Hand-over note after the visit to a dealer group that sells and services spraying equipment for farm contractors.

They want a battery-powered crop-spraying hexacopter to sell under their own label, for small, wet or sloping fields where a tractor does damage. They expect to take 400 a year. Price is middling: contractors compare it with other machines, but a lost spraying day costs them more than a slightly dearer drone. Their own workshops will do the repairs, with ordinary hand tools.

What they need:

- Carry 10 L (10 kg) of liquid. Take-off mass, all included, no more than 30 kg.
- Hover for 9 minutes starting with a full tank.
- Total thrust of at least 1.8 times the full weight, for gusts and quick turns at the field's edge.
- Spray at least 2.2 L/min in total, from about 2 m above the crop, over a swath of about 4 m. The nozzles must not drip once spraying stops.
- Take the flat-fan spray tips to ISO 8169 (15 mm flange) that the dealers already stock. Tips are cleaned in the field without tools.
- Travel ready to use under the load cover of a pickup: within 1 m by 1 m in plan, and no more than 650 mm high. One person packs and unpacks it without tools.
- Survive a level landing at three times its full weight.
- Work in its own spray, in dust and in wet crops, and be rinsed down every evening. The liquids are fertilisers and pesticides.
- At each landing, one person in gloves refills the tank and changes the battery, without tools.

The choice of processes and suppliers is ours.

The designer's answer:

**Rotors and battery**

I start with mass. My budget is 16.7 kg with the battery, so 26.7 kg with liquid, or 262 N. Each of the six rotors holds 44 N in hover and must reach 79 N for the 1.8 ratio. I design for 88 N.

The rotors sit 700 mm from the centre, so neighbouring axes are also 700 mm apart. A 594 mm propeller leaves 106 mm between tips. A 686 mm one would leave 14 mm, too little for arms that flex. A 508 mm one fits easily, but hover power rises roughly as 594/508, or 17 %.

For the 594 mm propeller I estimate 1.2 N m at 4,000 rpm: 500 W at each shaft, and about 3,550 W from the battery. Two six-cell 16 Ah packs in series hold 44.4 × 16 = 710 Wh, and nine minutes takes 533 Wh, or 75 %. The smaller propeller would take 88 %, too deep for a pack that works every day. The same packs in parallel would double the hover current from 80 to 160 A, and every lead with it.

Each propeller is driven directly; a reducer would add wear and mass for nothing. The bought 6215 motor set is rated at 1.4 N m and peaks at 3. Full thrust at 5,800 rpm needs 1.2 × (5,800/4,000)² = 2.5 N m. Two 10 × 22 × 6 sealed bearings carry the shaft. A screw and washer under the lower one take the upward thrust.

The blades fold on pivots 23 mm from the axis. Each pulls outward with about 1.8 kN at full thrust. On a 14 × 6 mm bronze bush that is 21 MPa, and the 20 × 6 mm of nylon beside it carries 15 before the eye's notch. Its fatigue life when wet must be worked out before release.

**Folding without a loose arm**

Open, the machine is almost 2 m across, so the arms must shorten. Arms that unplug mean six loose pieces, with power and hose joints to foul. I hinge each arm 300 mm from the centre and swing it 116° sideways, so that it lies along the body. With the blades folded back, everything lies inside an 885 mm circle. The arms go part way together first, then home, because each needs its neighbour out of the way.

At the hinge, full thrust gives 88 × 0.4 = 35 N m. If the hinge pin took it, a 16 mm pin would see over 2 kN at each end, in lugs with 2 mm of wall. So the pin lies free in one half, and a hand-turned sleeve does the work. It screws on the fork's M39 × 1.5 thread, and its cone draws the two end faces together. Six turns free it.

The arms are 30 × 27 mm tube in 6061. At the outer clamp's edge the moment is 88 × 0.541 = 48 N m, on a section modulus of 912 mm³: 52 MPa, against 276 at yield. At the fork's dowel hole, in the tube's underside, 43 MPa roughly triples to 130, so fatigue there is still to be calculated. Otherwise stiffness decides. The tip rises 5 mm at full thrust, where a 25 × 22 mm tube would give 9. Carbon tube for arms, legs and skids would save about 0.7 kg of 1.7, but the mass limit doesn't call for it and it would raise the price.

Two 12 AWG leads and a signal lead run inside each arm. Three loose turns in the tube hold over 40 mm of slack; I estimate that the fold takes 26.

The arms are clamped between two plates 37 mm apart. The lower is 2 mm 7075, because the legs bolt to it. The upper is 2 mm phenolic laminate, with an opening through which the distribution board lifts out.

**Liquid, and where it hangs**

A tank on top of the body would carry 10 kg above the rotors, so the machine would tip over sooner on a slope, and it would shade the satellite receiver. Slung between the legs it leaves the top at 570 mm and keeps the liquid low. Four clamps hold it to the legs. In flight its weight still hangs on the lower plate, through the leg sockets, but on landing it goes straight down to the skids. The packs slide into a bay in its top from behind, against a keeper, and a belt and a strap hold them. The filler is at the nose, with a 68 mm bore.

A separate spray boom would need its own folding. Instead, four nozzles hang under the two side and two front motors, 700 and 350 mm either side of the centreline. Four tips at 0.64 L/min and 3.5 bar give 2.56 L/min. That is 15 W of hydraulic work; the pump's shaft gives 0.12 N m at 3,500 rpm, or 44 W. Each nozzle has a sprung diaphragm valve that should shut at about 0.7 bar, so the hoses can't drain. The tips sit under quarter-turn caps.

A 12 mm suction hose feeds the pump. From there 8 mm hose runs through the flow meter and three fittings, then along the arms and into the stems.

**Legs**

Four 18 × 15 mm tubes lean out 18.5° to two skids. At three times full weight each foot takes 196 N. If the skids slide freely, the bending at the socket's mouth is 196 × sin 18.5° × 0.448 = 28 N m, and 28,000/296 = 94 MPa against 276 for 6061-T6.

**Making 400 a year**

Plates, arm clamps and brackets are cut from sheet, tubes are sawn, and hinges and motor parts are turned. None of these needs a costly tool. The motor pods, at 2,400 a year, repay a die; they get 2° of draft, and steps round the tub instead of grooves so that they draw. Body shells are vacuum-formed with 4° of draft. The tank is rotationally moulded, the cheapest tooling for a closed hollow of this size; its necks and screw bosses are spin-welded on. Blades, nozzles and skid tees are injection-moulded. Threads on moulded parts are cut on a lathe, which keeps the moulds simple.

Motor sets, speed controllers, bearings, pump, packs, avionics, tips and hose fittings are bought.

**Building and mending**

The lower plate comes first, with clamp saddles, lower shell, board and leg sockets. The arms arrive complete with their drives, and dowels set each motor upright. Clamp caps, upper plate and avionics follow, then legs, tank, skids, nozzles and canopy, and propellers and packs last. In service a motor lifts off its controller after four screws. A stem, nozzle and hose change together, with two screws and a push-fit joint. Ordinary hand tools do for both; changing an arm means lifting the upper plate, which a workshop must try.

**Against the brief**

- Liquid: 10 kg is carried; I estimate 11 L to the brim, to be measured.
- Take-off mass: met on budget, 26.7 kg. It has to stay there: at 30 kg the thrust ratio falls to 1.79.
- Hover: 9 minutes at 75 % of the charge, if my estimate of the propeller's torque holds; to be tested.
- Thrust: 6 × 88 = 528 N, or 2.0 times the weight. The motors have the torque for it; the propeller's thrust is to be tested.
- Flow: 2.56 L/min from the tips' rating; the pump's delivery at 3.5 bar is to be tested. So are the swath, which the downwash shapes, and the drip.
- ISO 8169 tips, changed by hand: met, with a 15.2 mm pocket for the 15 mm flange.
- Packed size: met, 885 mm across against 1,000 and 570 mm high against 650, without tools. Packing by one person is to be tried.
- Landing: the leg tubes pass. Each socket also turns 196 × 0.155 = 30 N m into the 2 mm plate, whose bending isn't worked out yet. That comes first; then plate, sockets, tees and tank clamps are to be drop-tested.
- Wet work and dust: missed as modelled, for want of two seals; to be tested once they are in. The body has seals at every arm, between its two shells and round every cord. Where the lower shell meets its plate, screws alone would let spray creep in past the plate's edge, so a bead of non-setting sealant must run along that edge and round the six shell screws. The model lacks it, and also a bung in each stub, whose lead bore lies open to the body when the arm is folded. The pods are not sealed: the motor base stands 0.2 mm off the rim, so I rely on a potted controller, coated windings and a drain hole. Oil-based pesticides swell the EPDM seals, so the dealers must list their liquids before I settle the rubber.
- Refill and battery change by hand: met in layout; gloves to be tried.
- Price: not costed; due before release.

Three weak spots remain, and the first and third need a change before any flight. Holding the hinge faces fully shut at full thrust would take about 6 kN, more than a hand-tight sleeve gives, so they will work slightly and wear must be tested. That can also unscrew a sleeve and let the arm fold in flight, so a safe lock for the open arms is missed. Each fork needs a sprung catch that locks the tightened sleeve and opens by hand, and the model doesn't have it. Still to be worked out is how it holds the sleeve at whatever angle that comes tight, with only 1.5 mm of wall over the thread, keeps clear of the hoses and the folding arms, and opens in gloves. Full thrust draws about 230 A through battery plugs rated at 180 A continuous and 380 A peak, so it is for bursts only. And the only isolator is pulling either battery plug, which puts a hand among the propellers. So the hand transmitter needs a latching stop switch, not yet in the model, guarded because a false stop in flight drops the machine. The flight controller must be set to keep all six drives disarmed while the switch is on, and after its release until they are armed afresh. It works by radio and isolates nothing, so it is set before anyone reaches for a plug.


design.py (build123d, millimetres) builds the pieces and their assembly, and ends with product, the parts list, where each made piece names the folder of its shop programs. Its other words: bodies: what moves as one, the first standing still; joins: how the copies of a body hold; joints: a tree, each at 0 in the pose drawn; stops: copies that meet at the end of a range; springs: their two ends; cables: drawn only; order: each copy with the way it comes from, and how far; show: about six seconds of the product at work; comes_out: pulls right out; bends: pressed aside as the other moves; carries: the load of its use; yearly: how many are made in a year; spec: the ratings, loads, sizes and flows of such a product; drives: what moves each axis; tools: tool points with their payload; balances: it walks, flies, swims or balances. Part 1 of 4:

FILE: design.py
"""10-litre crop-spraying hexacopter: six folding arms, six direct-drive rotors, a tank, a pump and four nozzles."""

import functools
import math

from build123d import *


# ---- Layout. Arms count anticlockwise from the right one; an arm's own X runs outward from the body's centre.
ARM_Z, MOTOR_R, HINGE_R = 500, 700, 300
ARMS = (1, 2, 3, 4, 5, 6)
ARM_PITCH = 60
SPRAY_ARMS = (1, 4, 5, 6)
ROTOR_ANGLE = {1: 4, 2: 20, 3: 150, 4: 157, 5: 80, 6: 93}
TUBE_D, TUBE_BORE = 30, 27
M3_CLEAR, M4_CLEAR, M5_CLEAR = 3.4, 4.5, 5.2
DOWEL_D, DOWEL_L, DOWEL_HOLE = 3, 5, 3.02  # a dowel in jig-reamed holes clocks each of an arm's four round joints to 0.15 degrees

# ---- Body shells: twelve-sided, six short faces for the arms and six long ones between them
ARM_FACE, SIDE_FACE, SHELL_CORNER = 176, 168, 14
SHELL_WALL, SHELL_FLOOR, SHELL_DRAFT, SHELL_EDGE = 2, 2.2, 4, 6
SEAM, RIM_SEAL_WEB, RIM_SEAL_LEG = (-1.6, 0.4), 2.8, (1.5, 4)  # the shells' rims and the sponge seal between them
CANOPY_H, CANOPY_WAIST = 70, 22
CANOPY_TOP_FACES = (140, 135)
DOME_ACROSS, DOME_ALONG, DOME_THINNING = 380, 780, 0.9
NOTCH_D = 35
WINDOW, WINDOW_Z, WINDOW_CORNER, PANE_PLAY = 15, 11, 2, 0.1
CANOPY_SCREW_Z, CANOPY_SCREW_ANGLES = 7, (30, 150, 210, 330)
HEAD_HOLE, BELLY_FACES, SHELL_SCREW_R = 7, (144, 143), 150

# ---- Centre plates and arm clamps
PLATE_T, DECK = 2, 18.5
PLATE_FACES, PLATE_CORNER = (166, 156), 10
CLAMP_R, CLAMP_W, CLAMP_T, CLAMP_GAP, CLAMP_SCREW = (100, 155), 48, 8, 0.8, 19.5
DECK_WINDOW_R, DECK_WINDOW = 63, (44, 32, 8)
DECK_OPENING, HATCH_D, HATCH_SCREW_R, HATCH_CORNER, PRESS_NUT_HOLE = 136, 168, 77, 3, 4.2
BRACKET_T, BRACKET_W, BRACKET_BEND, BRACKET_FOOT, BRACKET_END = 3, 20, 3, 143, 1.5
BRACKET_SCREW_R, BRACKET_SCREW_Y = 149, 5
LEAD_HOLES, LEAD_HOLE_D, CORD_D, COAX_D = ((128, -33), (128, 33), (-128, -33), (-128, 33)), 12, 4, 2
INLETS, INLET_SLOT, INLET_SCREW, INLET_POLE, INLET_DROP, INLET_PLUG = ((-5, 88), (-5, 126)), (17, 32, 3), 13.5, 8, 24, 27
CAMERA_Y, CAMERA_SCREWS = -163, ((-4, -150), (4, -150))
MODULE_R, PAD, PAD_CORNER = 116, (40, 28, 2), 3
MODULE_SIZES = [(54, 40, 21), (44, 34, 12), (46, 32, 13), (44, 30, 11)]

# ---- Distribution board
BOARD_D, BOARD_T, BOARD_LIFT = 132, 2, 5
BOARD_SCREW_R, BOARD_SCREW_ANGLES, BOARD_HOLE = 59, (30, 150, 210, 330), 3.2
SOCKET_R, FUSE_OFFSET = 55, 15
PUMP_SOCKET, MODULE_SOCKET = (0, -30), (0, -12)
BATTERY_PADS = ((-16, 29), (-6, 42), (6, 42), (16, 29))
LEAD_PAD_HOLE, XT60_HOLE, XT60_PITCH, XT30_HOLE, XT30_PITCH = 5.6, 4.5, 7.2, 2.7, 5

# ---- Root seal
SEAL_BORE = TUBE_D - 1.2
SEAL_PROFILE = [(SEAL_BORE / 2, -6), (19.5, -6), (19.5, -3.8), (NOTCH_D / 2, -3.8), (NOTCH_D / 2, 0.2), (21, 0.2), (21, 3), (19, 5), (17, 12), (SEAL_BORE / 2, 12)]

# ---- Fold: X = 0 is the joint's face
STUB_START, FORK_L, TONGUE_L, SPIGOT_L = 88, 30, 24, 30
SPIGOT_D, KNUCKLE_D, COLLAR_D, COLLAR_X = TUBE_BORE - 0.2, 37, 41, -24
LEAD_BORE, SPIGOT_BORE, TUBE_PIN = 17, 20, 15
PIN_Y, PIN_D, PIN_L, LUG_R = 12.6, 4, 16, 4  # the lugs keep 2 of wall round the pin over their whole height
FORK_EYE, TONGUE_EYE = PIN_D + 0.03, PIN_D + 0.1
TONGUE_W, FORK_GAP, FACE_EDGE, FORK_DEPTH, TONGUE_DEPTH = 8, 8.1, 2, 7.3, 11
LOCK_D, LOCK_PITCH, LOCK_THREAD, LOCK_TRAVEL = 39, 1.5, (-18, -10), 38
LOCK_ALLOWANCE = 0.15  # off the pitch diameter of the fork's thread (6g), for the sleeve's hard anodising
LOCK_CORE, LOCK_CONE = 37.4, (20.5, 23.5)  # the tongue's 45 degree seat
O_RING, O_RING_SEAT, O_RING_BORE = (36, 2), (LOCK_THREAD[0] - 3, LOCK_THREAD[0]), 39.55  # greased and squeezed 11 %, it seals the thread and brakes the sleeve
TWIST_R, TWIST_PITCH, TWIST_TURNS, TWIST_START = 8, 70, 3, 390  # the leads' slack
SLEEVE_D, SLEEVE_GUIDE, SLEEVE_NOSE, SLEEVE_START, SLEEVE_END = 42, TUBE_D + 0.4, 38.6, COLLAR_X + 0.5, 34
SLEEVE_GROOVES, SLEEVE_GROOVE, KNURL = (-7, 17), (2, 0.5), (-4, 16)
STOW_R, STOW_W, STOW_D = 596, 12, 36  # the strap that ties a folded arm to the next fork is kept wound on its tube
FOLD = math.degrees(math.acos(LUG_R / math.hypot(FORK_DEPTH, KNUCKLE_D / 2 - PIN_Y)) + math.atan2(FORK_DEPTH, KNUCKLE_D / 2 - PIN_Y))
FORK_NOSE = [(KNUCKLE_D / 2 - 0.6, LUG_R), (KNUCKLE_D / 2, LUG_R - 0.6), (KNUCKLE_D / 2, LOCK_THREAD[1]), (LOCK_D / 2, LOCK_THREAD[1] - 1), (LOCK_D / 2, COLLAR_X), (COLLAR_D / 2, COLLAR_X), (COLLAR_D / 2, -FORK_L + 1)]
FORK_TAIL = [(SPIGOT_D / 2 - 0.6, -FORK_L - SPIGOT_L), (SPIGOT_D / 2, -FORK_L - SPIGOT_L + 1), (SPIGOT_D / 2, -FORK_L), (COLLAR_D / 2 - 1, -FORK_L), (COLLAR_D / 2, -FORK_L + 1)]
FORK_BORE = [(SPIGOT_BORE / 2 + 0.6, -FORK_L - SPIGOT_L), (SPIGOT_BORE / 2, -FORK_L - SPIGOT_L + 0.6), (SPIGOT_BORE / 2, -16), (LEAD_BORE / 2, -13)]
CONE_D = KNUCKLE_D - 2 * (LOCK_CONE[1] - LOCK_CONE[0])
TONGUE_TAIL = [(SPIGOT_D / 2 - 0.6, TONGUE_L + SPIGOT_L), (SPIGOT_D / 2, TONGUE_L + SPIGOT_L - 1), (SPIGOT_D / 2, TONGUE_L), (CONE_D / 2 - (TONGUE_L - LOCK_CONE[1]), TONGUE_L), (KNUCKLE_D / 2, LOCK_CONE[0])]
TONGUE_BORE = [(SPIGOT_BORE / 2 + 0.6, TONGUE_L + SPIGOT_L), (SPIGOT_BORE / 2, TONGUE_L + SPIGOT_L - 0.6), (SPIGOT_BORE / 2, 16), (LEAD_BORE / 2, 13)]
SLEEVE_GRIP = [(SLEEVE_D / 2 - 0.3, SLEEVE_START), (SLEEVE_D / 2, SLEEVE_START + 0.3), (SLEEVE_D / 2, TONGUE_L)]
SLEEVE_TAPER = [(SLEEVE_NOSE / 2, SLEEVE_END), (SLEEVE_D / 2, TONGUE_L)]
SLEEVE_THREAD = (LOCK_THREAD[0] + 0.3, LOCK_THREAD[1] + 1.5)
SLEEVE_MOUTH = [(O_RING_BORE / 2 + 0.4, SLEEVE_START), (O_RING_BORE / 2, SLEEVE_START + 1.5), (O_RING_BORE / 2, LOCK_THREAD[0]), (LOCK_D / 2, SLEEVE_THREAD[0])]
SLEEVE_SEAT = [(LOCK_CORE / 2, LOCK_CONE[0] - (LOCK_CORE - KNUCKLE_D) / 2), (SLEEVE_GUIDE / 2, LOCK_CONE[1] + (CONE_D - SLEEVE_GUIDE) / 2), (SLEEVE_GUIDE / 2, SLEEVE_END)]

# ---- Motor pod: Z is the rotor's axis, Z = 0 the arm plane, and the arm comes from -X
MOTOR_D, POD_H, POD_WALL, POD_EDGE, CAST_DRAFT = 70, 21, 2.5, 3, 2
POD_STEPS, POD_STEP = (-7, -13), 0.3  # the grooves round the pod are steps, which draw from the die
NECK_D, NECK_END, TUBE_END, PASSAGE_D = 36, -82, -39, 24
EAR_X, EAR_Y, EAR_W, POD_EAR_H, CAP_EAR_H = (-73, -49), 21.5, 9, 6, 4
CLOCK_X, WEEP_X, WEEP_D = sum(EAR_X) / 2, 26, 3  # the dowel that keeps the motor upright, and the drain
LENS_X, LENS_D, LENS_HEAD = -25, 5, 10
MOTOR_SCREW_R, MOTOR_SCREW_SEAT, MOTOR_BOSS_D, MOTOR_POCKET_D = 27, -6, 11, 7.8
FLANGE_SCREW_Y, FLANGE_BOSS_D, FLANGE_BOSS_H = 16.5, 6.5, 2.5
ESC, ESC_X, LEAD_Y, LEAD_Z, BUNG_L, BUNG_FLANGE = (50, 26, 13.5), -4, 5, -8, 8, 1.5
ESC_TOP = POD_WALL - POD_H + ESC[2]

# ---- Motor, a 6215 outrunner with 24 slots and 28 poles
STATOR_D, STATOR_BORE, STATOR_Z, STATOR_H, SLOTS, POLES, AIR_GAP = 62, 30, 11, 15, 24, 28, 0.4
TOOTH_W, YOKE_D, COIL_R, COIL_END = 3, 38, (19.5, 28.8), 3.5
BEARING_BORE, BEARING_D, BEARING_W, BEARING_Z = 10, 22, 6, (2, 23)  # 6900-2RS with C3 play, for their tight seats
INNER_RING_D, BALL_CIRCLE, BALL_D = 13.8, 15.6, 2.8
BASE_FOOT, BASE_TOP, POST_TOP = -1.5, 4.5, BEARING_Z[1] + BEARING_W
RIM_RELIEF = 0.2  # the base seats on the pod's four bosses, and stands clear of its rim
SEAT_BORE = BEARING_D - 0.02  # N7, set with retaining compound
WAVE, WAVE_LAYERS, WAVE_WELD, WAVE_H = (10.2, 13.8, 0.25), 4, 0.01, 1.3
PHASE_X, PHASE_PITCH, PHASE_BAR, PHASE_BARREL, PHASE_PIN, PHASE_SEAL = -24, 7.5, 1.5, 6, (4, 8), (8, 23, 4)
RING_BORE, RING_Z = 66.8, (5.3, 31)
BELL_UNDER, BELL_TOP, BELL_SEAT, VENTS, VENT_R, VENT_D = 33, 38, 13, 8, 25.5, 9
PILOT_D, PILOT_H, SHAFT_END, SHAFT_TAP = 17, 2.5, BEARING_Z[0], 13
BASE_UPPER = [(STATOR_BORE / 2 - 0.5, POST_TOP), (STATOR_BORE / 2 - 0.02, POST_TOP - 0.8), (STATOR_BORE / 2 - 0.02, STATOR_Z), (17, STATOR_Z), (17, BASE_TOP), (MOTOR_D / 2 - 0.5, BASE_TOP), (MOTOR_D / 2, BASE_TOP - 0.5), (MOTOR_D / 2, RIM_RELIEF + 0.3)]
BASE_LOWER = [(31.9, BASE_FOOT), (32.3, BASE_FOOT + 0.4), (32.3, RIM_RELIEF), (MOTOR_D / 2 - 0.3, RIM_RELIEF), BASE_UPPER[-1]]
BASE_UPPER_SEAT = [(BEARING_D / 2 + 0.4, POST_TOP), (SEAT_BORE / 2, POST_TOP - 0.4), (SEAT_BORE / 2, BEARING_Z[1]), (9.75, BEARING_Z[1])]
BASE_LOWER_SEAT = [(20, BASE_FOOT), (17, BEARING_Z[0]), (BEARING_D / 2 + 0.4, BEARING_Z[0]), (SEAT_BORE / 2, BEARING_Z[0] + 0.4), (SEAT_BORE / 2, BEARING_Z[0] + BEARING_W), (9.75, BEARING_Z[0] + BEARING_W)]
RING_OUTSIDE = [(MOTOR_D / 2 - 0.3, RING_Z[1]), (MOTOR_D / 2, RING_Z[1] - 0.3), (MOTOR_D / 2, RING_Z[0])]
RING_INSIDE = [(RING_BORE / 2 + 0.3, RING_Z[1]), (RING_BORE / 2, RING_Z[1] - 0.3), (RING_BORE / 2, RING_Z[0])]
BELL_LOWER = [(RING_BORE / 2 - 0.3, RING_Z[1] - 4), (RING_BORE / 2 - 0.03, RING_Z[1] - 3.4), (RING_BORE / 2 - 0.03, RING_Z[1]), (MOTOR_D / 2 - 0.3, RING_Z[1]), (MOTOR_D / 2, RING_Z[1] + 0.3), (MOTOR_D / 2, BELL_TOP - 2)]
BELL_UPPER = [(MOTOR_D / 2 - 3, BELL_TOP), (MOTOR_D / 2, BELL_TOP - 2)]
BELL_INSIDE = [(31, RING_Z[1] - 4), (31, BELL_UNDER), (BELL_SEAT / 2 + 0.3, BELL_UNDER), (BELL_SEAT / 2, BELL_UNDER + 0.3), (BELL_SEAT / 2, BELL_TOP)]
SHAFT_OUTSIDE = [(BEARING_BORE / 2 - 0.4, SHAFT_END), (BEARING_BORE / 2, SHAFT_END + 0.7), (BEARING_BORE / 2, POST_TOP + WAVE_H), (BELL_SEAT / 2 - 0.3, POST_TOP + WAVE_H), (BELL_SEAT / 2 + 0.02, POST_TOP + WAVE_H + 0.7),
                 (BELL_SEAT / 2 + 0.02, BELL_TOP), (PILOT_D / 2 - 0.03, BELL_TOP), (PILOT_D / 2 - 0.03, BELL_TOP + PILOT_H - 0.5)]
SHAFT_HEAD = [(PILOT_D / 2 - 0.53, BELL_TOP + PILOT_H), SHAFT_OUTSIDE[-1]]

# ---- Folding propeller, 23 inches
PROP_D, PIVOT_R = 594, 23
HUB_D, HUB_STEP, HUB_TOP, HUB_W, HUB_PLATE_T, HUB_EYE = 38, 43, 49, 20, 3, 10
HUB_SCREWS = [(x, y) for x in (-5, 5) for y in (-14, 14)]
ROOT_D, ROOT_T, WASHER_T, BLADE_LAND = 34, 6, 1.6, 0.8
BUSH_D, BUSH_PLAY, BLADE_EYE, DISC_BORE, DISC_D, DISC_T, DISC_H = 8, 0.05, 14, 8.2, 16, 0.4, 0.6
BUSH_L = ROOT_T + 2 * (WASHER_T + DISC_H)
BLADE_Z = HUB_TOP + WASHER_T + ROOT_T / 2
# From the pivot: station, trailing edge, leading edge, blade angle, thickness, share of the aerofoil in the section
BLADE_ROWS = [(3, -15, 15, 0, 5.6, 0), (18, -14, 14, 0, 5.6, 0), (32, -16, 14, 9, 5.4, 0.3), (50, -24, 16, 19, 5, 0.8), (72, -30, 18, 19, 4.5, 1), (100, -28, 18, 16, 4, 1),
              (140, -23, 17, 12, 3.4, 1), (180, -19, 15, 10, 2.9, 1), (220, -15, 12, 8, 2.4, 1), (252, -12, 9, 7, 2, 1), (PROP_D / 2 - PIVOT_R, -10, 2, 7, 1.6, 1)]
BLADE_CAMBER, BLADE_FOLD = 0.03, (-133, 137)

# ---- Drop stem and nozzle
FLANGE_D, FLANGE_T, FLANGE_H = 40, 3, 17
STEM_D, STEM_BORE, STEM_PORT, STEM_SLOT = 14, 11, -92, (26, 8.6)
FLANGE_OUTSIDE = [(8.5, -FLANGE_H), (12.5, -FLANGE_T), (FLANGE_D / 2 - 1, -FLANGE_T), (FLANGE_D / 2, -FLANGE_T + 1), (FLANGE_D / 2, 0)]
FLANGE_INSIDE = [(STEM_D / 2 + 0.4, -FLANGE_H), (STEM_D / 2 + 0.05, -FLANGE_H + 0.4), (STEM_D / 2 + 0.05, -FLANGE_T), (STEM_BORE / 2, -FLANGE_T)]
VALVE_Z = -148  # the nozzle's own origin is on its valve's axis
NOZZLE_D, WAIST_D, PORT_D, PORT_Z = 19, 8, 3, 4.6
COLLAR_Z, PLUG_D, PLUG_TOP = (8, 10.5), STEM_BORE - 0.2, 20.5  # the plug is bonded in the stem
TAIL_D, BARB_D, BARBS, BARB_L, BARB_TOP = 5.6, 6.6, 2, 4.5, 33
FERRULE_D, FERRULE_L, FERRULE_LIP = 9.6, BARB_TOP - PLUG_TOP, 0.8
SPOUT_Z, SPOUT_BORE = (-25, -13), 11
BAYONET_D, BAYONET_W, BAYONET_Z, BAYONET_TURN, BAYONET_RAMP = 23.2, 5, (-20.5, -17.5), 90, (40, 1)
VALVE_D, VALVE_PITCH, VALVE_X, VALVE_BORE, SEAT_D = 20, 1.5, (12, 24), 13, 6
DIAPHRAGM_D, DIAPHRAGM_T, DIAPHRAGM_SQUEEZE = 16.2, 1, 0.2
VALVE_RIM = VALVE_X[1] + DIAPHRAGM_T - DIAPHRAGM_SQUEEZE
COVER_D, COVER_NOSE, COVER_X, COVER_WALL, COVER_BORE, COVER_VENT, COVER_RIBS, COVER_RELIEF = 25, 14, (15, 35), 2, 8.8, 1.6, 12, (20.4, 2.5)
PLUNGER_D, PLUNGER_T, PLUNGER_PIN = 8, 2.5, (4.8, 2.4)
SPRING_D, SPRING_WIRE, SPRING_FREE = 6, 0.5, 11
SPRING_L = COVER_X[1] - COVER_WALL - VALVE_X[1] - DIAPHRAGM_T - PLUNGER_T
VALVE_LIFT = SPRING_L - 2 * PLUNGER_PIN[1]
TIP_FLANGE, TIP_FLANGE_T, TIP_D, TIP_FLATS, STRAINER_LIP = 15, 1.9, 12, 8, 1  # ISO 8169 spray tip
TIP_GASKET, TIP_GASKET_SET = (10, NOZZLE_D, 3), 2.6
CAP_SHOULDER = SPOUT_Z[0] - TIP_GASKET_SET
TIP_SEAT = CAP_SHOULDER - TIP_FLANGE_T
CAP_D, CAP_Z, CAP_WINGS, CAP_WING_T, CAP_PLAY = 28, (TIP_SEAT - 2.5, -14.5), 35, 2.4, 0.2
HOSE_D, HOSE_DROP, CLIP_W, CLIP_WALL, CLIP_BORE, FAN_SKEW = 8, 25, 8, 2.5, TUBE_D - 2, 5
HOLDER_BORE, HOLDER_WALL, HOLDER_MOUTH, HOLDER_W, HOLDER_L = TUBE_D + 0.1, 1.6, 22, 15, 12
INNER_CLIP, CLIP_SWING, OUTER_CLIP = {1: 205, 4: 215}, {1: 0, 4: 35}, 608  # the left clip is swung forward, so that its hose passes the antenna
HOSE_TIES, HOSE_TIE_LOOP, HOSE_TIE_TAIL = ((232, 28), (249, 0)), 11, 26  # radius and lean of each; both lie inside the fold, so that the sleeve stays free
ANTENNA_R, ANTENNA_TOP, ANTENNA_L, ANTENNA_STUD = 197, -36, 137, 6.4

# ---- Landing gear. A leg's own Z runs up its axis, from where that meets the lower plate
LEG_D, LEG_BORE, LEG_LEAN, LEG_X, LEG_Y = 18, 15, 18.5, 96, 60
LEG_TOP_Z = ARM_Z - DECK - PLATE_T
SKID_L, FOAM_D, FOAM_BORE, FOAM_L = 420, 30, LEG_D - 0.6, 110
LEG_SPAN = (LEG_TOP_Z - FOAM_D / 2) / math.cos(math.radians(LEG_LEAN))
LEG_SEAT, LEG_FOOT, LEG_BOLT = 9, 10, 29
SOCKET_BASE, SOCKET_W, SOCKET_T, SOCKET_L, SOCKET_SCREW, SOCKET_BORE, SOCKET_MOUTH = (48, 8), 25, 28, 42, 19, 18.25, 19.5  # reamed 23/32 inch, so that the tube slips in as it is drawn
TEE_D, TEE_RUN, TEE_STEM, TEE_GAP, TEE_BOSS, TEE_WEB = 24, 52, 40, 0.4, (8, 12.5), (22, 3)
TEE_BOLT_RUN, TEE_BOLT_STEM = 17, 30
SADDLE_AT, SADDLE_W, SADDLE_L, SADDLE_H, SADDLE_SCREW, STRAP_T = 196, 42, 21, 12, 16, 4
TIED_LEGS, TIE_AT, TIE, BUNDLE_D = (0, 1, 3), 80, (3.6, 1.2), CORD_D

# ---- Tank, in the product's coordinates
TANK_WALL, TANK_EDGE, TANK_FOLD, TANK_BLEND, TANK_TOP, TANK_LEDGE = 3, 7, 10, 26, 362, 267
INSERT_D, INSERT_L, INSERT_FLANGE, INSERT_THREAD = 12, 14, (18, 2), 10
NOSE_Y, TAIL_Y, NOSE_TILT, TAIL_TILT = -224, 152, 24, 44
TANK_PLAN = [(88, NOSE_Y), (190, -10), (190, 34), (112, TAIL_Y)]
BOWL_R, BOWL_Z, SUMP_Z, SUMP_L, SUMP_BLEND = 126, 285, 163, 54, 60
WELL_W, WELL_Y, WELL_Z = 176, -92, 316  # the battery's bay
FILLER_Y, FILLER_Z, FILLER_TILT, FILLER_BORE = -158, 380, 14, 68
FILLER_D, FILLER_PITCH, FILLER_H = 82, 3, 16
LID_D, LID_H, LID_WALL, LID_RIBS, LID_RELIEF, VENT_STUD = 92, 18, 2.5, 24, (82.4, 5), 8
GASKET_T, GASKET_SET = 2, 1.6
OUTLET_D, OUTLET_PITCH, OUTLET_H, OUTLET_BORE = 36, 2, 24, 25
FILLER_HOLE, SUMP_HOLE, NECK_SPIGOT, OUTLET_THREAD_END = 72, 30, 2.5, -5.5
DRAIN_D, DRAIN_H, DRAIN_WALL, DRAIN_BOSS, DRAIN_RELIEF, DRAIN_RIBS = 43, 20, 3.5, (20, 3), (36.4, 4), 12
ELBOW_D, ELBOW_PITCH, ELBOW_THREAD = 13.16, 1.337, 12  # G1/4
FILLER_OUTSIDE = [(FILLER_D / 2 - 2, FILLER_H), (FILLER_D / 2, FILLER_H - 2), (FILLER_D / 2, 0)]
FILLER_INSIDE = [(FILLER_BORE / 2 + 0.5, FILLER_H), (FILLER_BORE / 2, FILLER_H - 0.5), (FILLER_BORE / 2, -NECK_SPIGOT)]
FILLER_FOOT = [(FILLER_HOLE / 2 - 0.5, -NECK_SPIGOT), (FILLER_HOLE / 2, 0.5 - NECK_SPIGOT), (FILLER_HOLE / 2, 0), FILLER_OUTSIDE[-1]]
OUTLET_OUTSIDE = [(OUTLET_D / 2 - 1.3, -OUTLET_H), (OUTLET_D / 2, 1.3 - OUTLET_H), (OUTLET_D / 2, -3), (21, -3), (21, 0)]
OUTLET_INSIDE = [(OUTLET_BORE / 2 + 0.5, -OUTLET_H), (OUTLET_BORE / 2, -OUTLET_H + 0.5), (OUTLET_BORE / 2, NECK_SPIGOT)]
OUTLET_FOOT = [(SUMP_HOLE / 2 - 0.5, NECK_SPIGOT), (SUMP_HOLE / 2, NECK_SPIGOT - 0.5), (SUMP_HOLE / 2, 0), OUTLET_OUTSIDE[-1]]
SPLITTERS, STAR_AT, STAR_ANGLE = ((-65, 343), (65, 343)), (-43, 289), 75
METER_AT, METER_ANGLE, METER_LUG = (-68, 36), 76, (8, -20)

# ---- Pump: its own Y runs aft along the motor, and Z = 0 is PUMP_DROP below the tank's chin
PUMP_L, PUMP_W, PUMP_D, PUMP_DROP, PUMP_START, PUMP_PORT = 123, 76, 50, 32, 0, 100
CRADLE_T, CRADLE_BEND, CRADLE_W, CRADLE_Y, CRADLE_H = 2, 2, 54, (22, 82), 40
CRADLE_INSERTS = [(x, y) for x in (-15, 15) for y in (32, 72)]
CRADLE_SCREWS = (55, 75)

# ---- Battery tray, packs and radar
TRAY_W, TRAY_Y, TRAY_T, TRAY_CORNER, TRAY_TAIL = 156, (-78, 144), 3, 10, (100, 200)
TRAY_INSERTS = [(x, y) for y in (-63, 124) for x in (-68, 68)]
PACK, PACK_Y, PACK_EDGE, STRAP_Y, STRAP, STRAP_SLOT, BELT_Z = (62, 190, 76), 45, 4, 90, (20, 1.5), (24, 5), 20
TRAY_WINDOW, TRAY_WINDOWS = (38, 44, 8), [(x, y) for x in (-31, 31) for y in (-16, 45)]
TRAY_Z = WELL_Z + INSERT_FLANGE[1]
KEEPER_PAD, KEEPER_PAD_Z = (80, 12, 2), (14, 62)
KEEPER_T, KEEPER_BEND, KEEPER_FOOT, KEEPER_LIP, KEEPER_H, KEEPER_W, KEEPER_WAIST = 2, 2, 22, 18, PACK[2] + KEEPER_PAD[2], (150, 90), (40, 66)
RADAR_Y, RADAR_SCREW, RADAR_SINK = 178, 28, 7

ABOVE, BELOW = (Align.CENTER, Align.CENTER, Align.MIN), (Align.CENTER, Align.CENTER, Align.MAX)


def tan(degrees):
    return math.tan(math.radians(degrees))


def polar(radius, degrees, across=0):
    """The point at that radius and bearing, and so far to the left of it."""
    c, s = math.cos(math.radians(degrees)), math.sin(math.radians(degrees))
    return (radius * c - across * s, radius * s + across * c)


def outline(points, plane=Plane.XY, inset=0):
    """A polygon on a plane; with inset, so much smaller all round."""
    points = [p for p, q in zip(points, points[1:] + points[:1]) if math.dist(p, q) > 1e-6]
    if sum(p[0] * q[1] - p[1] * q[0] for p, q in zip(points, points[1:] + points[:1])) < 0:
        points.reverse()
    with BuildSketch(plane) as sketch:
        Polygon(*points, align=None)
        if inset:
            offset(amount=-inset, kind=Kind.INTERSECTION)
    return sketch.sketch


def about_z(points):
    """Half a section, as (radius, z), to revolve about Z."""
    return outline(points, Plane.XZ)


def about_x(points):
    """Half a section, as (radius, x), to revolve about X."""
    return outline([(x, r) for r, x in points])


def band(inner, outer, start, end):
    """The half section of a plain ring."""
    return [(inner / 2, start), (outer / 2, start), (outer / 2, end), (inner / 2, end)]


def twelve(arm_face, side_face, corner, z=0):
    """The body's outline."""
    with BuildSketch(Plane.XY.offset(z)) as sketch:
        RegularPolygon(side_face, 6, major_radius=False)
        RegularPolygon(arm_face, 6, major_radius=False, rotation=30, mode=Mode.INTERSECT)
        fillet(sketch.vertices(), corner)
    return sketch.sketch


# ---- Places
BODY = Pos(0, 0, ARM_Z)
ARM = {k: BODY * Rot(0, 0, ARM_PITCH * (k - 1)) for k in ARMS}
HINGE = {k: ARM[k] * Pos(HINGE_R, 0, 0) for k in ARMS}
POD = {k: ARM[k] * Pos(MOTOR_R, 0, 0) for k in ARMS}
ROTOR = {k: POD[k] * Rot(0, 0, ROTOR_ANGLE[k] - ARM_PITCH * (k - 1)) for k in ARMS}
PIVOT = {(k, side): ROTOR[k] * Rot(0, 0, 180 * side) * Pos(PIVOT_R, 0, BLADE_Z) for k in ARMS for side in (0, 1)}
NOZZLE = {k: POD[k] * Pos(0, 0, VALVE_Z) * Rot(0, 0, -90 - ARM_PITCH * (k - 1)) for k in SPRAY_ARMS}  # the valves point forward
TIP = {k: NOZZLE[k] * Rot(0, 0, 90 + FAN_SKEW) for k in SPRAY_ARMS}  # the fans lie across the flight, skewed to miss each other
CLAMPS = [ARM[k] * Pos(r, 0, 0) for k in ARMS for r in CLAMP_R]
BRACKETS = [BODY * Rot(0, 0, a) for a in CANOPY_SCREW_ANGLES]
SOCKETS = [Rot(0, 0, side) * Pos(LEG_X, y, LEG_TOP_Z) for side in (0, 180) for y in (-LEG_Y, LEG_Y)]
LEGS = [place * Rot(0, -LEG_LEAN, 0) for place in SOCKETS]
TEES = [leg * Pos(0, 0, -LEG_SPAN) * Rot(0, 90, 0) * Rot(0, 0, 90) for leg in LEGS]
SKIDS = [tee * Pos(LEG_Y, 0, 0) for tee in TEES[::2]]
TIES = [LEGS[n] * Pos(0, 0, -TIE_AT) for n in TIED_LEGS]
SADDLES = [leg * Pos(0, 0, -SADDLE_AT) * Rot(0, 90, 0) for leg in LEGS]
FILLER = Pos(0, FILLER_Y, FILLER_Z) * Rot(FILLER_TILT, 0, 0)
OUTLET = Pos(0, 0, SUMP_Z)
DRAIN = OUTLET * Pos(0, 0, -OUTLET_H - GASKET_SET - DRAIN_WALL)
ELBOW = DRAIN * Pos(0, 0, -DRAIN_BOSS[1])
CHIN = Pos(0, NOSE_Y, SUMP_Z - (NOSE_Y + SUMP_L / 2) * tan(NOSE_TILT)) * Rot(-NOSE_TILT, 0, 0)
PUMP = CHIN * Pos(0, 0, -PUMP_DROP)
FRONT = Pos(0, NOSE_Y - INSERT_FLANGE[1], 0) * Rot(90, 0, 0)
STAR = FRONT * Pos(*STAR_AT) * Rot(0, 0, STAR_ANGLE)
METER = CHIN * Pos(*METER_AT, -INSERT_FLANGE[1]) * Rot(180, 0, 0) * Rot(0, 0, METER_ANGLE)
RADAR = Pos(0, RADAR_Y, TRAY_Z) * Rot(180, 0, 0)
KEEPER = Pos(0, PACK_Y - PACK[1] / 2 - KEEPER_PAD[2], TRAY_Z + TRAY_T)
BOARD = BODY * Pos(0, 0, -DECK + BOARD_LIFT)
PANE = BODY * Pos(0, WINDOW_Z * tan(SHELL_DRAFT) + SHELL_WALL - SIDE_FACE, WINDOW_Z) * Rot(90, 0, 0)
CANOPY_SCREW = Pos(SIDE_FACE - CANOPY_SCREW_Z * tan(SHELL_DRAFT), 0, CANOPY_SCREW_Z) * Rot(0, 90 - SHELL_DRAFT, 0)
MODULES = [BODY * Pos(0, 0, DECK + PLATE_T * (1 if r else 2)) * Rot(0, 0, a) * Pos(r, 0, 0) * Rot(0, 0, 90) for r, a in ((0, 270), (MODULE_R, 30), (MODULE_R, 90), (MODULE_R, 150), (MODULE_R - 4, 270))]
# Each insert's Z points out of the tank, from the face of its flange
LEG_INSERTS = [saddle * Pos(0, y, -SADDLE_H) for saddle in SADDLES for y in (-SADDLE_SCREW, SADDLE_SCREW)]
TOP_INSERTS = [Pos(x, y, TRAY_Z) for x, y in TRAY_INSERTS]
CHIN_INSERTS = [CHIN * Pos(x, y, -INSERT_FLANGE[1]) * Rot(180, 0, 0) for x, y in CRADLE_INSERTS]
NOSE_INSERTS = [*(FRONT * Pos(*at) for at in SPLITTERS), STAR]
METER_INSERT = METER * Pos(*METER_LUG)
INSERTS = [*LEG_INSERTS, *TOP_INSERTS, *CHIN_INSERTS, *NOSE_INSERTS, METER_INSERT]

CLAMP_HOLES = [polar(r, ARM_PITCH * k, y) for k in range(6) for r in CLAMP_R for y in (-CLAMP_SCREW, CLAMP_SCREW)]
BOARD_HOLES = [polar(BOARD_SCREW_R, a) for a in BOARD_SCREW_ANGLES]
HATCH_HOLES = [polar(HATCH_SCREW_R, a) for a in BOARD_SCREW_ANGLES]
BRACKET_HOLES = [polar(BRACKET_SCREW_R, a, y) for a in CANOPY_SCREW_ANGLES for y in (-BRACKET_SCREW_Y, BRACKET_SCREW_Y)]
SOCKET_CENTRES = [(x, y) for x in (-LEG_X, LEG_X) for y in (-LEG_Y, LEG_Y)]
SOCKET_HOLES = [(x + dx, y) for x, y in SOCKET_CENTRES for dx in (-SOCKET_SCREW, SOCKET_SCREW)]
SHELL_HOLES = [polar(SHELL_SCREW_R, ARM_PITCH * (k + 0.5)) for k in range(6)]
HEAD_HOLES = [at for at in CLAMP_HOLES if math.hypot(*at) > BELLY_FACES[0]]
INLET_HOLES = [(x + dx, y) for x, y in INLETS for dx in (-INLET_SCREW, INLET_SCREW)]
EAR_HOLES = [(x, y) for x in EAR_X for y in (-EAR_Y, EAR_Y)]
MOTOR_HOLES = [polar(MOTOR_SCREW_R, 45 + 90 * k) for k in range(4)]
FLANGE_HOLES = [(0, -FLANGE_SCREW_Y), (0, FLANGE_SCREW_Y)]
PHASE_HOLES = [(PHASE_X, n * PHASE_PITCH) for n in (-1, 0, 1)]
TEE_HOLES = [(-TEE_BOLT_RUN, 0), (TEE_BOLT_RUN, 0), (0, TEE_BOLT_STEM)]


# ======== Body

def canopy_form(inset, skirt=0):
    """The canopy as a solid: near-upright walls, a faceted shoulder and a dome that falls away to the sides."""
    lean = tan(SHELL_DRAFT)
    waist = (ARM_FACE - CANOPY_WAIST * lean, SIDE_FACE - CANOPY_WAIST * lean)
    slope = math.atan2(waist[0] - CANOPY_TOP_FACES[0], CANOPY_H - CANOPY_WAIST)
    knee = CANOPY_WAIST - inset * math.tan((slope + math.radians(SHELL_DRAFT)) / 2)
    rows = [(ARM_FACE - z * lean - inset, SIDE_FACE - z * lean - inset, SHELL_CORNER - inset, z) for z in (-skirt, knee)]
    rows.append((*(face - inset / math.cos(slope) for face in CANOPY_TOP_FACES), SHELL_CORNER - inset, CANOPY_H))
    pivot = Axis((0, 0, CANOPY_H - DOME_ALONG), (1, 0, 0))
    with BuildSketch(Plane.XZ) as crown:
        with Locations((0, CANOPY_H - DOME_ACROSS)):
            Circle(DOME_ACROSS - DOME_THINNING * inset)
        Rectangle(400, 200, mode=Mode.INTERSECT)
    with BuildPart() as form:
        loft([twelve(*row) for row in rows], ruled=True)
        fillet(form.edges().filter_by_position(Axis.Z, knee - 0.1, knee + 0.1).filter_by(lambda e: e.bounding_box().size.Z < 0.1), 2 * SHELL_EDGE - inset)
        revolve(crown.sketch.rotate(pivot, -20), pivot, 40, mode=Mode.INTERSECT)
        fillet(form.faces().sort_by(Axis.Z)[-1].edges(), 2 * SHELL_EDGE - inset)
    return form.part


def tray_form(inset, skirt=0):
    """The lower shell as a solid."""
    floor = -DECK - PLATE_T - SHELL_FLOOR * (1 - inset / SHELL_WALL)
    with BuildPart() as form:
        loft([twelve(ARM_FACE + z * tan(SHELL_DRAFT) - inset, SIDE_FACE + z * tan(SHELL_DRAFT) - inset, SHELL_CORNER - inset, z) for z in (floor, skirt)], ruled=True)
        fillet(form.faces().sort_by(Axis.Z)[0].edges(), SHELL_EDGE - inset)
    return form.part


def make_canopy():
    outside, room = canopy_form(0), canopy_form(SHELL_WALL, 1)
    with BuildPart() as canopy:
        add(outside)
        add(room, mode=Mode.SUBTRACT)
        split(bisect_by=Plane.XY.offset(SEAM[1]))
        with PolarLocations(ARM_FACE, 6):
            Cylinder(NOTCH_D / 2, 20, rotation=(0, 90, 0), mode=Mode.SUBTRACT)
        with BuildSketch(Plane.XZ.offset(SIDE_FACE)):
            with Locations((0, WINDOW_Z)):
                RectangleRounded(WINDOW, WINDOW, WINDOW_CORNER)
        extrude(amount=8, both=True, mode=Mode.SUBTRACT)
        with Locations(*(Rot(0, 0, a) * CANOPY_SCREW for a in CANOPY_SCREW_ANGLES)):
            Hole(M3_CLEAR / 2, 6)
    return canopy.part


def pane_outline():
    with BuildSketch() as sketch:
        RectangleRounded(WINDOW - 2 * PANE_PLAY, WINDOW - 2 * PANE_PLAY, WINDOW_CORNER - PANE_PLAY)
    return sketch.sketch


def make_camera_pane():
    section = pane_outline()
    with BuildPart() as pane:
        extrude(section, SHELL_WALL)
    return pane.part


def make_lower_shell():
    outside, room, opening = tray_form(0), tray_form(SHELL_WALL, 1), twelve(*BELLY_FACES, PLATE_CORNER)
    with BuildPart() as shell:
        add(outside)
        add(room, mode=Mode.SUBTRACT)
        split(bisect_by=Plane.XY.offset(SEAM[0]), keep=Keep.BOTTOM)
        with PolarLocations(ARM_FACE, 6):
            Cylinder(NOTCH_D / 2, 20, rotation=(0, 90, 0), mode=Mode.SUBTRACT)
        extrude(opening, -30, mode=Mode.SUBTRACT)
        with Locations(*HEAD_HOLES):
            Hole(HEAD_HOLE / 2)
        with Locations(*SHELL_HOLES):
            Hole(M3_CLEAR / 2)
    return shell.part


def make_lower_plate():
    edge = twelve(*PLATE_FACES, PLATE_CORNER)
    with BuildPart() as plate:
        with BuildSketch():
            add(edge)
            with Locations(*INLETS):
                RectangleRounded(*INLET_SLOT, mode=Mode.SUBTRACT)
        extrude(amount=PLATE_T)
        with Locations(*CLAMP_HOLES, *SHELL_HOLES, *BOARD_HOLES, *INLET_HOLES):
            Hole(M3_CLEAR / 2)
        with Locations(*SOCKET_HOLES):
            Hole(M4_CLEAR / 2)
        with Locations(*LEAD_HOLES):
            Hole(LEAD_HOLE_D / 2)
    return plate.part


def make_upper_plate():
    edge = twelve(*PLATE_FACES, PLATE_CORNER)
    with BuildPart() as plate:
        with BuildSketch():
            add(edge)
            with PolarLocations(DECK_WINDOW_R, 6):  # a finger reaches each drive's plug
                RectangleRounded(*DECK_WINDOW, mode=Mode.SUBTRACT)
            Circle(DECK_OPENING / 2, mode=Mode.SUBTRACT)  # the distribution board lifts out here
        extrude(amount=PLATE_T)
        with Locations(*CLAMP_HOLES, *BRACKET_HOLES):
            Hole(M3_CLEAR / 2)
        with Locations(*CAMERA_SCREWS):
            Hole(1.2)
        with Locations(*HATCH_HOLES):
            Hole(PRESS_NUT_HOLE / 2)
    return plate.part


def make_hatch():
    """It carries the flight controller; its notches are open, so that it lifts off the leads."""
    length, width, corner = DECK_WINDOW
    with BuildPart() as hatch:
        with BuildSketch() as sketch:
            Circle(HATCH_D / 2)
            with PolarLocations(DECK_WINDOW_R + length / 2, 6):
                RectangleRounded(2 * length, width, corner, mode=Mode.SUBTRACT)
            fillet(sketch.vertices().filter_by(lambda v: math.hypot(v.X, v.Y) > HATCH_D / 2 - 0.1 and abs(v.Y) > 1), HATCH_CORNER)
        extrude(amount=PLATE_T)
        with Locations(*HATCH_HOLES):
            Hole(M3_CLEAR / 2)
    return hatch.part


def clamp_outline():
    """Half an arm clamp, with the tube's centre at the origin."""
    with BuildSketch() as sketch:
        with Locations((0, (DECK + CLAMP_GAP / 2) / 2)):
            RectangleRounded(CLAMP_W, DECK - CLAMP_GAP / 2, 1)
        Circle(TUBE_D / 2, mode=Mode.SUBTRACT)
    return sketch.sketch


def clamp_half(hole, dowel=False):
    section = clamp_outline()
    with BuildPart() as clamp:
        extrude(section, CLAMP_T / 2, both=True)
        with Locations(*(Pos(x, DECK, 0) * Rot(-90, 0, 0) for x in (-CLAMP_SCREW, CLAMP_SCREW))):
            Hole(hole / 2, DECK)
        if dowel:
            with Locations(Pos(0, DECK, 0) * Rot(-90, 0, 0)):
                Hole(DOWEL_HOLE / 2, DECK)
    return clamp.part


def make_clamp_saddle():
    return clamp_half(3, dowel=True)  # tapped M3


def make_clamp_cap():
    return clamp_half(M3_CLEAR)


def bracket_line():
    """The outside of a canopy bracket: the end of its foot, its corner and the end of its flange."""
    wall = lambda z: (SIDE_FACE - SHELL_WALL - z * tan(SHELL_DRAFT), z)
    return (BRACKET_FOOT, DECK), wall(DECK), wall(BRACKET_END)


def make_canopy_bracket():
    foot, corner, end = bracket_line()
    with BuildPart() as bracket:
        with BuildSketch(Plane.XZ):
            with BuildLine() as line:
                FilletPolyline(foot, corner, end, radius=BRACKET_BEND + BRACKET_T)
                offset(amount=BRACKET_T, side=Side.RIGHT)
            make_face()
        extrude(amount=BRACKET_W / 2, both=True)
        with Locations(*((BRACKET_SCREW_R, y, DECK) for y in (-BRACKET_SCREW_Y, BRACKET_SCREW_Y)), CANOPY_SCREW):
            Hole(1.5, 6)  # tapped M3
    return bracket.part


def make_root_seal():
    """It keeps spray from running in along the stub."""
    with BuildPart() as seal:
        revolve(about_z(SEAL_PROFILE), Axis.Z)
    return seal.part


def make_board():
    with BuildPart() as board:
        Cylinder(BOARD_D / 2, BOARD_T, align=ABOVE)
        with Locations(*BOARD_HOLES):
            Hole(BOARD_HOLE / 2)
        with Locations(*BATTERY_PADS):
            Hole(LEAD_PAD_HOLE / 2)
        with PolarLocations(SOCKET_R, 6):
            with GridLocations(0, XT60_PITCH, 1, 2):
                Hole(XT60_HOLE / 2)
        with Locations(PUMP_SOCKET, MODULE_SOCKET):
            with GridLocations(XT30_PITCH, 0, 2, 1):
                Hole(XT30_HOLE / 2)
    return board.part


def make_foam_pad():
    with BuildPart() as pad:
        with BuildSketch():
            RectangleRounded(*PAD[:2], PAD_CORNER)
        extrude(amount=PAD[2])
    return pad.part


# ======== Arms

def tube(d, bore, start, end, holes=(), hole_d=M3_CLEAR):
    """A tube along X, with cross holes along Z."""
    with BuildPart() as piece:
        revolve(about_x(band(bore, d, start, end)), Axis.X)
        for x in holes:
            with Locations((x, 0, 0)):
                Hole(hole_d / 2)
    return piece.part


STUB, ARM_TUBE = (STUB_START, HINGE_R - FORK_L), (HINGE_R + TONGUE_L, MOTOR_R + TUBE_END - BUNG_FLANGE)
FORK_PIN_X, TONGUE_PIN_X = -FORK_L - TUBE_PIN, TONGUE_L + TUBE_PIN
# Holes through one wall, as (x, turn about the tube from the top). Where a tube bends most, at the outer clamp and the tongue, its top and bottom are whole
STUB_DOWELS, STUB_SCREWS = [(CLAMP_R[0], 180), (HINGE_R + FORK_PIN_X, 180)], [(HINGE_R + FORK_PIN_X, turn) for turn in (90, 270)]
TUBE_DOWELS = [*((HINGE_R + TONGUE_PIN_X, turn) for turn in (90, 270)), (MOTOR_R + CLOCK_X, 180)]


def on_tube(x, turn, radius=TUBE_D / 2):
    """A place on a tube's skin, with Z pointing out of it."""
    return Rot(turn, 0, 0) * Pos(x, 0, radius)


def arm_part(ends, dowels, screws=()):
    with BuildPart() as piece:
        revolve(about_x(band(TUBE_BORE, TUBE_D, *ends)), Axis.X)
        for d, spots in ((DOWEL_HOLE, dowels), (M3_CLEAR, screws)):
            for spot in spots:
                with Locations(on_tube(*spot)):
                    Hole(d / 2, DOWEL_L)
    return piece.part


def make_stub():
    return arm_part(STUB, STUB_DOWELS, STUB_SCREWS)


def make_arm_tube():
    return arm_part(ARM_TUBE, TUBE_DOWELS)


def knuckle_waste(way, depth, lugs):
    """What is milled from a hinge half whose face looks along way: all beyond the face and the notch on the pin's side, but for the lugs."""
    with BuildPart() as waste:
        extrude(outline([(0, -25), (way * 10, -25), (way * 10, 25), (-way * depth, 25), (-way * depth, FACE_EDGE), (0, FACE_EDGE)]), 25, both=True)
        for low, high in lugs:
            with BuildSketch(Plane.XY.offset(low)):
                with Locations((-way * depth, PIN_Y)):
                    SlotCenterToCenter(2 * depth, 2 * LUG_R)
            extrude(amount=high - low, mode=Mode.SUBTRACT)
    return waste.part


def make_fork():
    waste = knuckle_waste(1, FORK_DEPTH, [(-PIN_L / 2, -FORK_GAP / 2), (FORK_GAP / 2, PIN_L / 2)])
    with BuildPart() as fork:
        revolve(about_x(FORK_NOSE + FORK_TAIL[::-1] + FORK_BORE + [(LEAD_BORE / 2, LUG_R)]), Axis.X)
        revolve(about_x(band(O_RING[0], COLLAR_D, *O_RING_SEAT)), Axis.X, mode=Mode.SUBTRACT)
        add(waste, mode=Mode.SUBTRACT)
        with Locations((0, PIN_Y, 0)):
            Hole(FORK_EYE / 2)
        with Locations(on_tube(FORK_PIN_X, 90)):
            Hole(1.5)  # tapped M3
        with Locations(on_tube(FORK_PIN_X, 180)):
            Hole(DOWEL_HOLE / 2, 2 * DOWEL_L)
    return fork.part


def make_tongue():
    waste = knuckle_waste(-1, TONGUE_DEPTH, [(-TONGUE_W / 2, TONGUE_W / 2)])
    with BuildPart() as tongue:
        revolve(about_x([(KNUCKLE_D / 2, -LUG_R)] + TONGUE_TAIL[::-1] + TONGUE_BORE + [(LEAD_BORE / 2, -LUG_R)]), Axis.X)
        add(waste, mode=Mode.SUBTRACT)
        with Locations((0, PIN_Y, 0)):
            Hole(TONGUE_EYE / 2)
        with Locations(on_tube(TONGUE_PIN_X, 90)):
            Hole(DOWEL_HOLE / 2)
    return tongue.part


def make_lock_sleeve():
    """A union nut: screwed on the fork, its cone draws the tongue's face onto the fork's. Sleeve and faces carry the bending; the pin lies free in the tongue's eye."""
    width, depth = SLEEVE_GROOVE
    thread = [(LOCK_D / 2, SLEEVE_THREAD[1]), (LOCK_CORE / 2, SLEEVE_THREAD[1])]
    with BuildPart() as sleeve:
        revolve(about_x(SLEEVE_GRIP + SLEEVE_TAPER[::-1] + (SLEEVE_MOUTH + thread + SLEEVE_SEAT)[::-1]), Axis.X)
        for x in SLEEVE_GROOVES:
            revolve(about_x(band(SLEEVE_D - 2 * depth, SLEEVE_D + 2, x, x + width)), Axis.X, mode=Mode.SUBTRACT)
    return sleeve.part


def make_hose_clip():
    """A closed rubber ring, stretched 7 % onto the tube, with an eye for the hose."""
    with BuildPart() as clip:
        with BuildSketch() as section:
            Circle(CLIP_BORE / 2 + CLIP_WALL)
            with Locations((0, -HOSE_DROP / 2)):
                Rectangle(2 * CLIP_WALL, HOSE_DROP)
            with Locations((0, -HOSE_DROP)):
                Circle(HOSE_D / 2 + CLIP_WALL)
                Circle(HOSE_D / 2, mode=Mode.SUBTRACT)
            Circle(CLIP_BORE / 2, mode=Mode.SUBTRACT)
        extrude(section.sketch, CLIP_W / 2, both=True, taper=0.6)
    return clip.part


def holder_ring():
    """The open ring that springs over the stub."""
    half = HOLDER_MOUTH / 2
    with BuildSketch() as sketch:
        Circle(HOLDER_BORE / 2 + HOLDER_WALL)
        Circle(HOLDER_BORE / 2, mode=Mode.SUBTRACT)
        Polygon((-half, 0), (half, 0), (half, 11), (half + 6, 20), (-half - 6, 20), (-half, 11), align=None, mode=Mode.SUBTRACT)
    return sketch.sketch


def make_antenna_holder():
    """It springs over the stub and is bonded there."""
    ring = holder_ring()
    with BuildPart() as holder:
        with BuildSketch():
            with Locations((0, ANTENNA_TOP / 2)):
                RectangleRounded(HOLDER_W, -ANTENNA_TOP, HOLDER_WALL + 1)
                RectangleRounded(HOLDER_W - 2 * HOLDER_WALL, -ANTENNA_TOP - 2 * HOLDER_WALL, 1, mode=Mode.SUBTRACT)
            Circle(HOLDER_BORE / 2, mode=Mode.SUBTRACT)
            add(ring)
        extrude(amount=HOLDER_L / 2, both=True)
        with Locations(Pos(0, ANTENNA_TOP, 0) * Rot(90, 0, 0)):
            Hole(ANTENNA_STUD / 2 + 0.1, 6)
    return holder.part


# ======== Drive

def neck_shell(side):
    """Half of the sleeve that grips the arm tube, with its ears: side -1 is the pod's, 1 the cap's."""
    lean = NECK_D / 2 * tan(CAST_DRAFT)
    with BuildPart() as neck:
        revolve(about_x([(0, NECK_END), (NECK_D / 2, NECK_END + lean), (NECK_D / 2, -25), (0, -25)]), Axis.X, 180 * side)
        with BuildSketch():
            with Locations((sum(EAR_X) / 2, 0)):
                RectangleRounded(EAR_X[1] - EAR_X[0] + EAR_W, 2 * EAR_Y + EAR_W, EAR_W / 2)
        extrude(amount=side * (POD_EAR_H if side < 0 else CAP_EAR_H + CLAMP_GAP), taper=CAST_DRAFT)
    return neck.part


def neck_room(passage_end):
    """The tube's seat, its shoulder and the way for the leads."""
    with BuildPart() as room:
        revolve(about_x([(0, NECK_END - 5), (TUBE_D / 2, NECK_END - 5), (TUBE_D / 2, TUBE_END - 0.05), (PASSAGE_D / 2, TUBE_END + 0.2), (PASSAGE_D / 2, passage_end), (0, passage_end + 0.6)]), Axis.X)
    return room.part

def pod_tub(inset, steps=()):
    """The tub as a solid, so much inside its skin; it is drawn in a little at each step."""
    radius = lambda z, n: MOTOR_D / 2 - inset + z * tan(CAST_DRAFT) - n * POD_STEP
    floor = inset - POD_H
    side = [(radius(z, n + below), z) for n, z in enumerate(steps) for below in (0, 1)]
    with BuildPart() as tub:
        revolve(about_z([(0, 0), (radius(0, 0), 0), *side, (radius(floor, len(steps)), floor), (0, floor)]), Axis.Z)
        fillet(tub.edges().filter_by(GeomType.CIRCLE).sort_by(Axis.Z)[0], max(POD_EDGE - inset, 1))
    return tub.part


def pod_room():
    """The inside of the pod: the tub less its bosses, and the neck's trough."""
    tub, trough = pod_tub(POD_WALL), neck_room(-28)
    with BuildPart() as room:
        add(tub)
        with BuildSketch(Plane.XY.offset(BASE_FOOT)) as bosses:
            with PolarLocations(MOTOR_SCREW_R + 5, 4, 45):
                SlotCenterToCenter(10, MOTOR_BOSS_D - 1)
        extrude(bosses.sketch, -POD_H, taper=-CAST_DRAFT, mode=Mode.SUBTRACT)
        with Locations(*((x, y, -POD_H + POD_WALL - 1) for x, y in FLANGE_HOLES)):
            Cone(FLANGE_BOSS_D / 2 + 0.2, FLANGE_BOSS_D / 2, FLANGE_BOSS_H + 1, align=ABOVE, mode=Mode.SUBTRACT)
        add(trough)
    return room.part


def pod_casting():
    tub, neck, room = pod_tub(0, POD_STEPS), neck_shell(-1), pod_room()
    with BuildPart() as pod:
        add([tub, neck])
        add(room, mode=Mode.SUBTRACT)
        with Locations(*((x, y, MOTOR_SCREW_SEAT) for x, y in MOTOR_HOLES)):
            Cone(MOTOR_POCKET_D / 2 + 0.3, MOTOR_POCKET_D / 2 - 0.3, POD_H + MOTOR_SCREW_SEAT + 1, align=BELOW, mode=Mode.SUBTRACT)
    return pod.part


def make_pod():
    casting = pod_casting()
    with BuildPart() as pod:
        add(casting)
        with Locations(*MOTOR_HOLES):
            Hole(M4_CLEAR / 2)
        with Locations(*EAR_HOLES, *FLANGE_HOLES):
            Hole(1.5)  # tapped M3
        with Locations((WEEP_X, 0)):
            Hole(WEEP_D / 2)
        with Locations((LENS_X, 0)):
            Hole(LENS_D / 2)
        with Locations((CLOCK_X, 0)):
            Hole(DOWEL_HOLE / 2)
    return pod.part


def cap_casting():
    neck, room = neck_shell(1), neck_room(TUBE_END + 0.4)
    with BuildPart() as cap:
        add(neck)
        Cone(MOTOR_D / 2 + 0.6, MOTOR_D / 2 + 1.3, 20, align=ABOVE, mode=Mode.SUBTRACT)
        add(room, mode=Mode.SUBTRACT)
        split(bisect_by=Plane.XY.offset(CLAMP_GAP))
    return cap.part


def make_pod_cap():
    casting = cap_casting()
    with BuildPart() as cap:
        add(casting)
        with Locations(*EAR_HOLES):
            Hole(M3_CLEAR / 2)
    return cap.part


def make_motor_base():
    with BuildPart() as base:
        revolve(about_z(BASE_UPPER + BASE_LOWER[::-1] + BASE_LOWER_SEAT + BASE_UPPER_SEAT[::-1]), Axis.Z)
        with Locations(*MOTOR_HOLES):
            Hole(2)  # tapped M4
        with Locations(*PHASE_HOLES):
            Hole(PHASE_BARREL / 2)
    return base.part


def make_rotor_ring():
    with BuildPart() as ring:
        revolve(about_z(RING_OUTSIDE + RING_INSIDE[::-1]), Axis.Z)
    return ring.part


def make_bell():
    with BuildPart() as bell:
        revolve(about_z(BELL_LOWER + BELL_UPPER[::-1] + BELL_INSIDE[::-1]), Axis.Z)
        with PolarLocations(VENT_R, VENTS, 180 / VENTS):
            Hole(VENT_D / 2)
        with Locations(*HUB_SCREWS):
            Hole(1.5)  # tapped M3
    return bell.part


def make_rotor_shaft():
    drilled = SHAFT_END + SHAFT_TAP + 3
    with BuildPart() as shaft:  # tapped M6 from below
        revolve(about_z(SHAFT_OUTSIDE + SHAFT_HEAD[::-1] + [(0, BELL_TOP + PILOT_H), (0, drilled + 0.9), (2.5, drilled), (2.5, drilled - 3), (3, drilled - 3), (3, SHAFT_END)]), Axis.Z)
    return shaft.part


def make_motor_grommet():
    """It seals round the phase plug's barrels, squeezed between the motor's base and the speed controller."""
    width, length, thickness = PHASE_SEAL
    with BuildPart() as seal:
        with BuildSketch():
            with Locations((PHASE_X, 0)):
                SlotOverall(length, width, rotation=90)
        extrude(amount=thickness)
        with Locations(*PHASE_HOLES):
            Hole(PHASE_BARREL / 2 - 0.1)
    return seal.part


def make_hub():
    with BuildPart() as hub:
        with Locations((0, 0, BELL_TOP)):
            Cylinder(HUB_D / 2, HUB_STEP - BELL_TOP, align=ABOVE)
            Cylinder(PILOT_D / 2, PILOT_H + 0.5, align=ABOVE, mode=Mode.SUBTRACT)
        with BuildSketch(Plane.XY.offset(HUB_STEP)):
            SlotCenterToCenter(2 * PIVOT_R, HUB_W)
        extrude(amount=HUB_TOP - HUB_STEP)
        with Locations(*HUB_SCREWS):
            Hole(M3_CLEAR / 2)
        with Locations((-PIVOT_R, 0), (PIVOT_R, 0)):
            Hole(2.5)  # tapped M5
        Hole(HUB_EYE / 2)
    return hub.part


def hub_plate_outline():
    with BuildSketch() as sketch:
        SlotCenterToCenter(2 * PIVOT_R, HUB_W)
        SlotCenterToCenter(HUB_EYE, HUB_EYE - 2, mode=Mode.SUBTRACT)
        with Locations((-PIVOT_R, 0), (PIVOT_R, 0)):
            Circle(M5_CLEAR / 2, mode=Mode.SUBTRACT)
    return sketch.sketch


def make_hub_plate():
    section = hub_plate_outline()
    with BuildPart() as plate:
        extrude(section, HUB_PLATE_T)
    return plate.part


def make_pivot_bush():
    """The blade bolt is drawn tight on it, and the blade swings on it."""
    with BuildPart() as bush:
        revolve(about_z(band(M5_CLEAR, BUSH_D - BUSH_PLAY, 0, BUSH_L)), Axis.Z)
    return bush.part


def blade_section(row, hand):
    """One section of a blade: a full oval at the root, a cambered aerofoil further out. The leading edge lies toward hand * Y."""
    x, trailing, leading, angle, thickness, share = row
    upper, lower = [], []
    for i in range(11):
        s = (1 - math.cos(math.pi * i / 10)) / 2
        oval = (1 - abs(2 * s - 1) ** 3) ** 0.6
        foil = 2.6 * math.sqrt(s) * (1 - s) * min(1, (s / 0.1) ** 0.25)
        half = BLADE_LAND / 2 + (thickness - BLADE_LAND) / 2 * (oval + share * (foil - oval))
        y = leading + (trailing - leading) * s
        z = y * tan(angle) + share * BLADE_CAMBER * (leading - trailing) * 4 * s * (1 - s)
        upper.append((x, hand * y, z + half))
        lower.append((x, hand * y, z - half))
    spline = lambda points: Edge.make_spline([Vector(p) for p in points], parameters=list(range(11)))
    return Face(Wire([spline(upper), Edge.make_line(upper[-1], lower[-1]), spline(lower[::-1]), Edge.make_line(lower[0], upper[0])]))


def blade(hand):
    """Moulded round its bronze eye bush: at 5800 rpm 1.8 kN put 21 MPa on the bush and 15 MPa on the root beside it."""
    sections = [blade_section(row, hand) for row in BLADE_ROWS]
    with BuildPart() as piece:
        loft(sections)
        revolve(about_z([(0, -ROOT_T / 2), (ROOT_D / 2 - 0.1, -ROOT_T / 2), (ROOT_D / 2, 0), (ROOT_D / 2 - 0.1, ROOT_T / 2), (0, ROOT_T / 2)]), Axis((0, 0, 0), (0, 0, 1)))
        Hole(BLADE_EYE / 2)
    return piece.part


def make_eye_bush():
    with BuildPart() as bush:
        revolve(about_z(band(BUSH_D, BLADE_EYE, -ROOT_T / 2, ROOT_T / 2)), Axis.Z)
    return bush.part


def make_blade_ccw():
    return blade(1)


def make_blade_cw():
    return blade(-1)


# ======== Nozzles

def make_stem_flange():
    with BuildPart() as flange:
        revolve(about_z(FLANGE_OUTSIDE + [(STEM_BORE / 2, 0)] + FLANGE_INSIDE[::-1]), Axis.Z)
        with Locations(*FLANGE_HOLES):
            Hole(M3_CLEAR / 2)
    return flange.part


STEM = (VALVE_Z + COLLAR_Z[1], -POD_H - FLANGE_T)
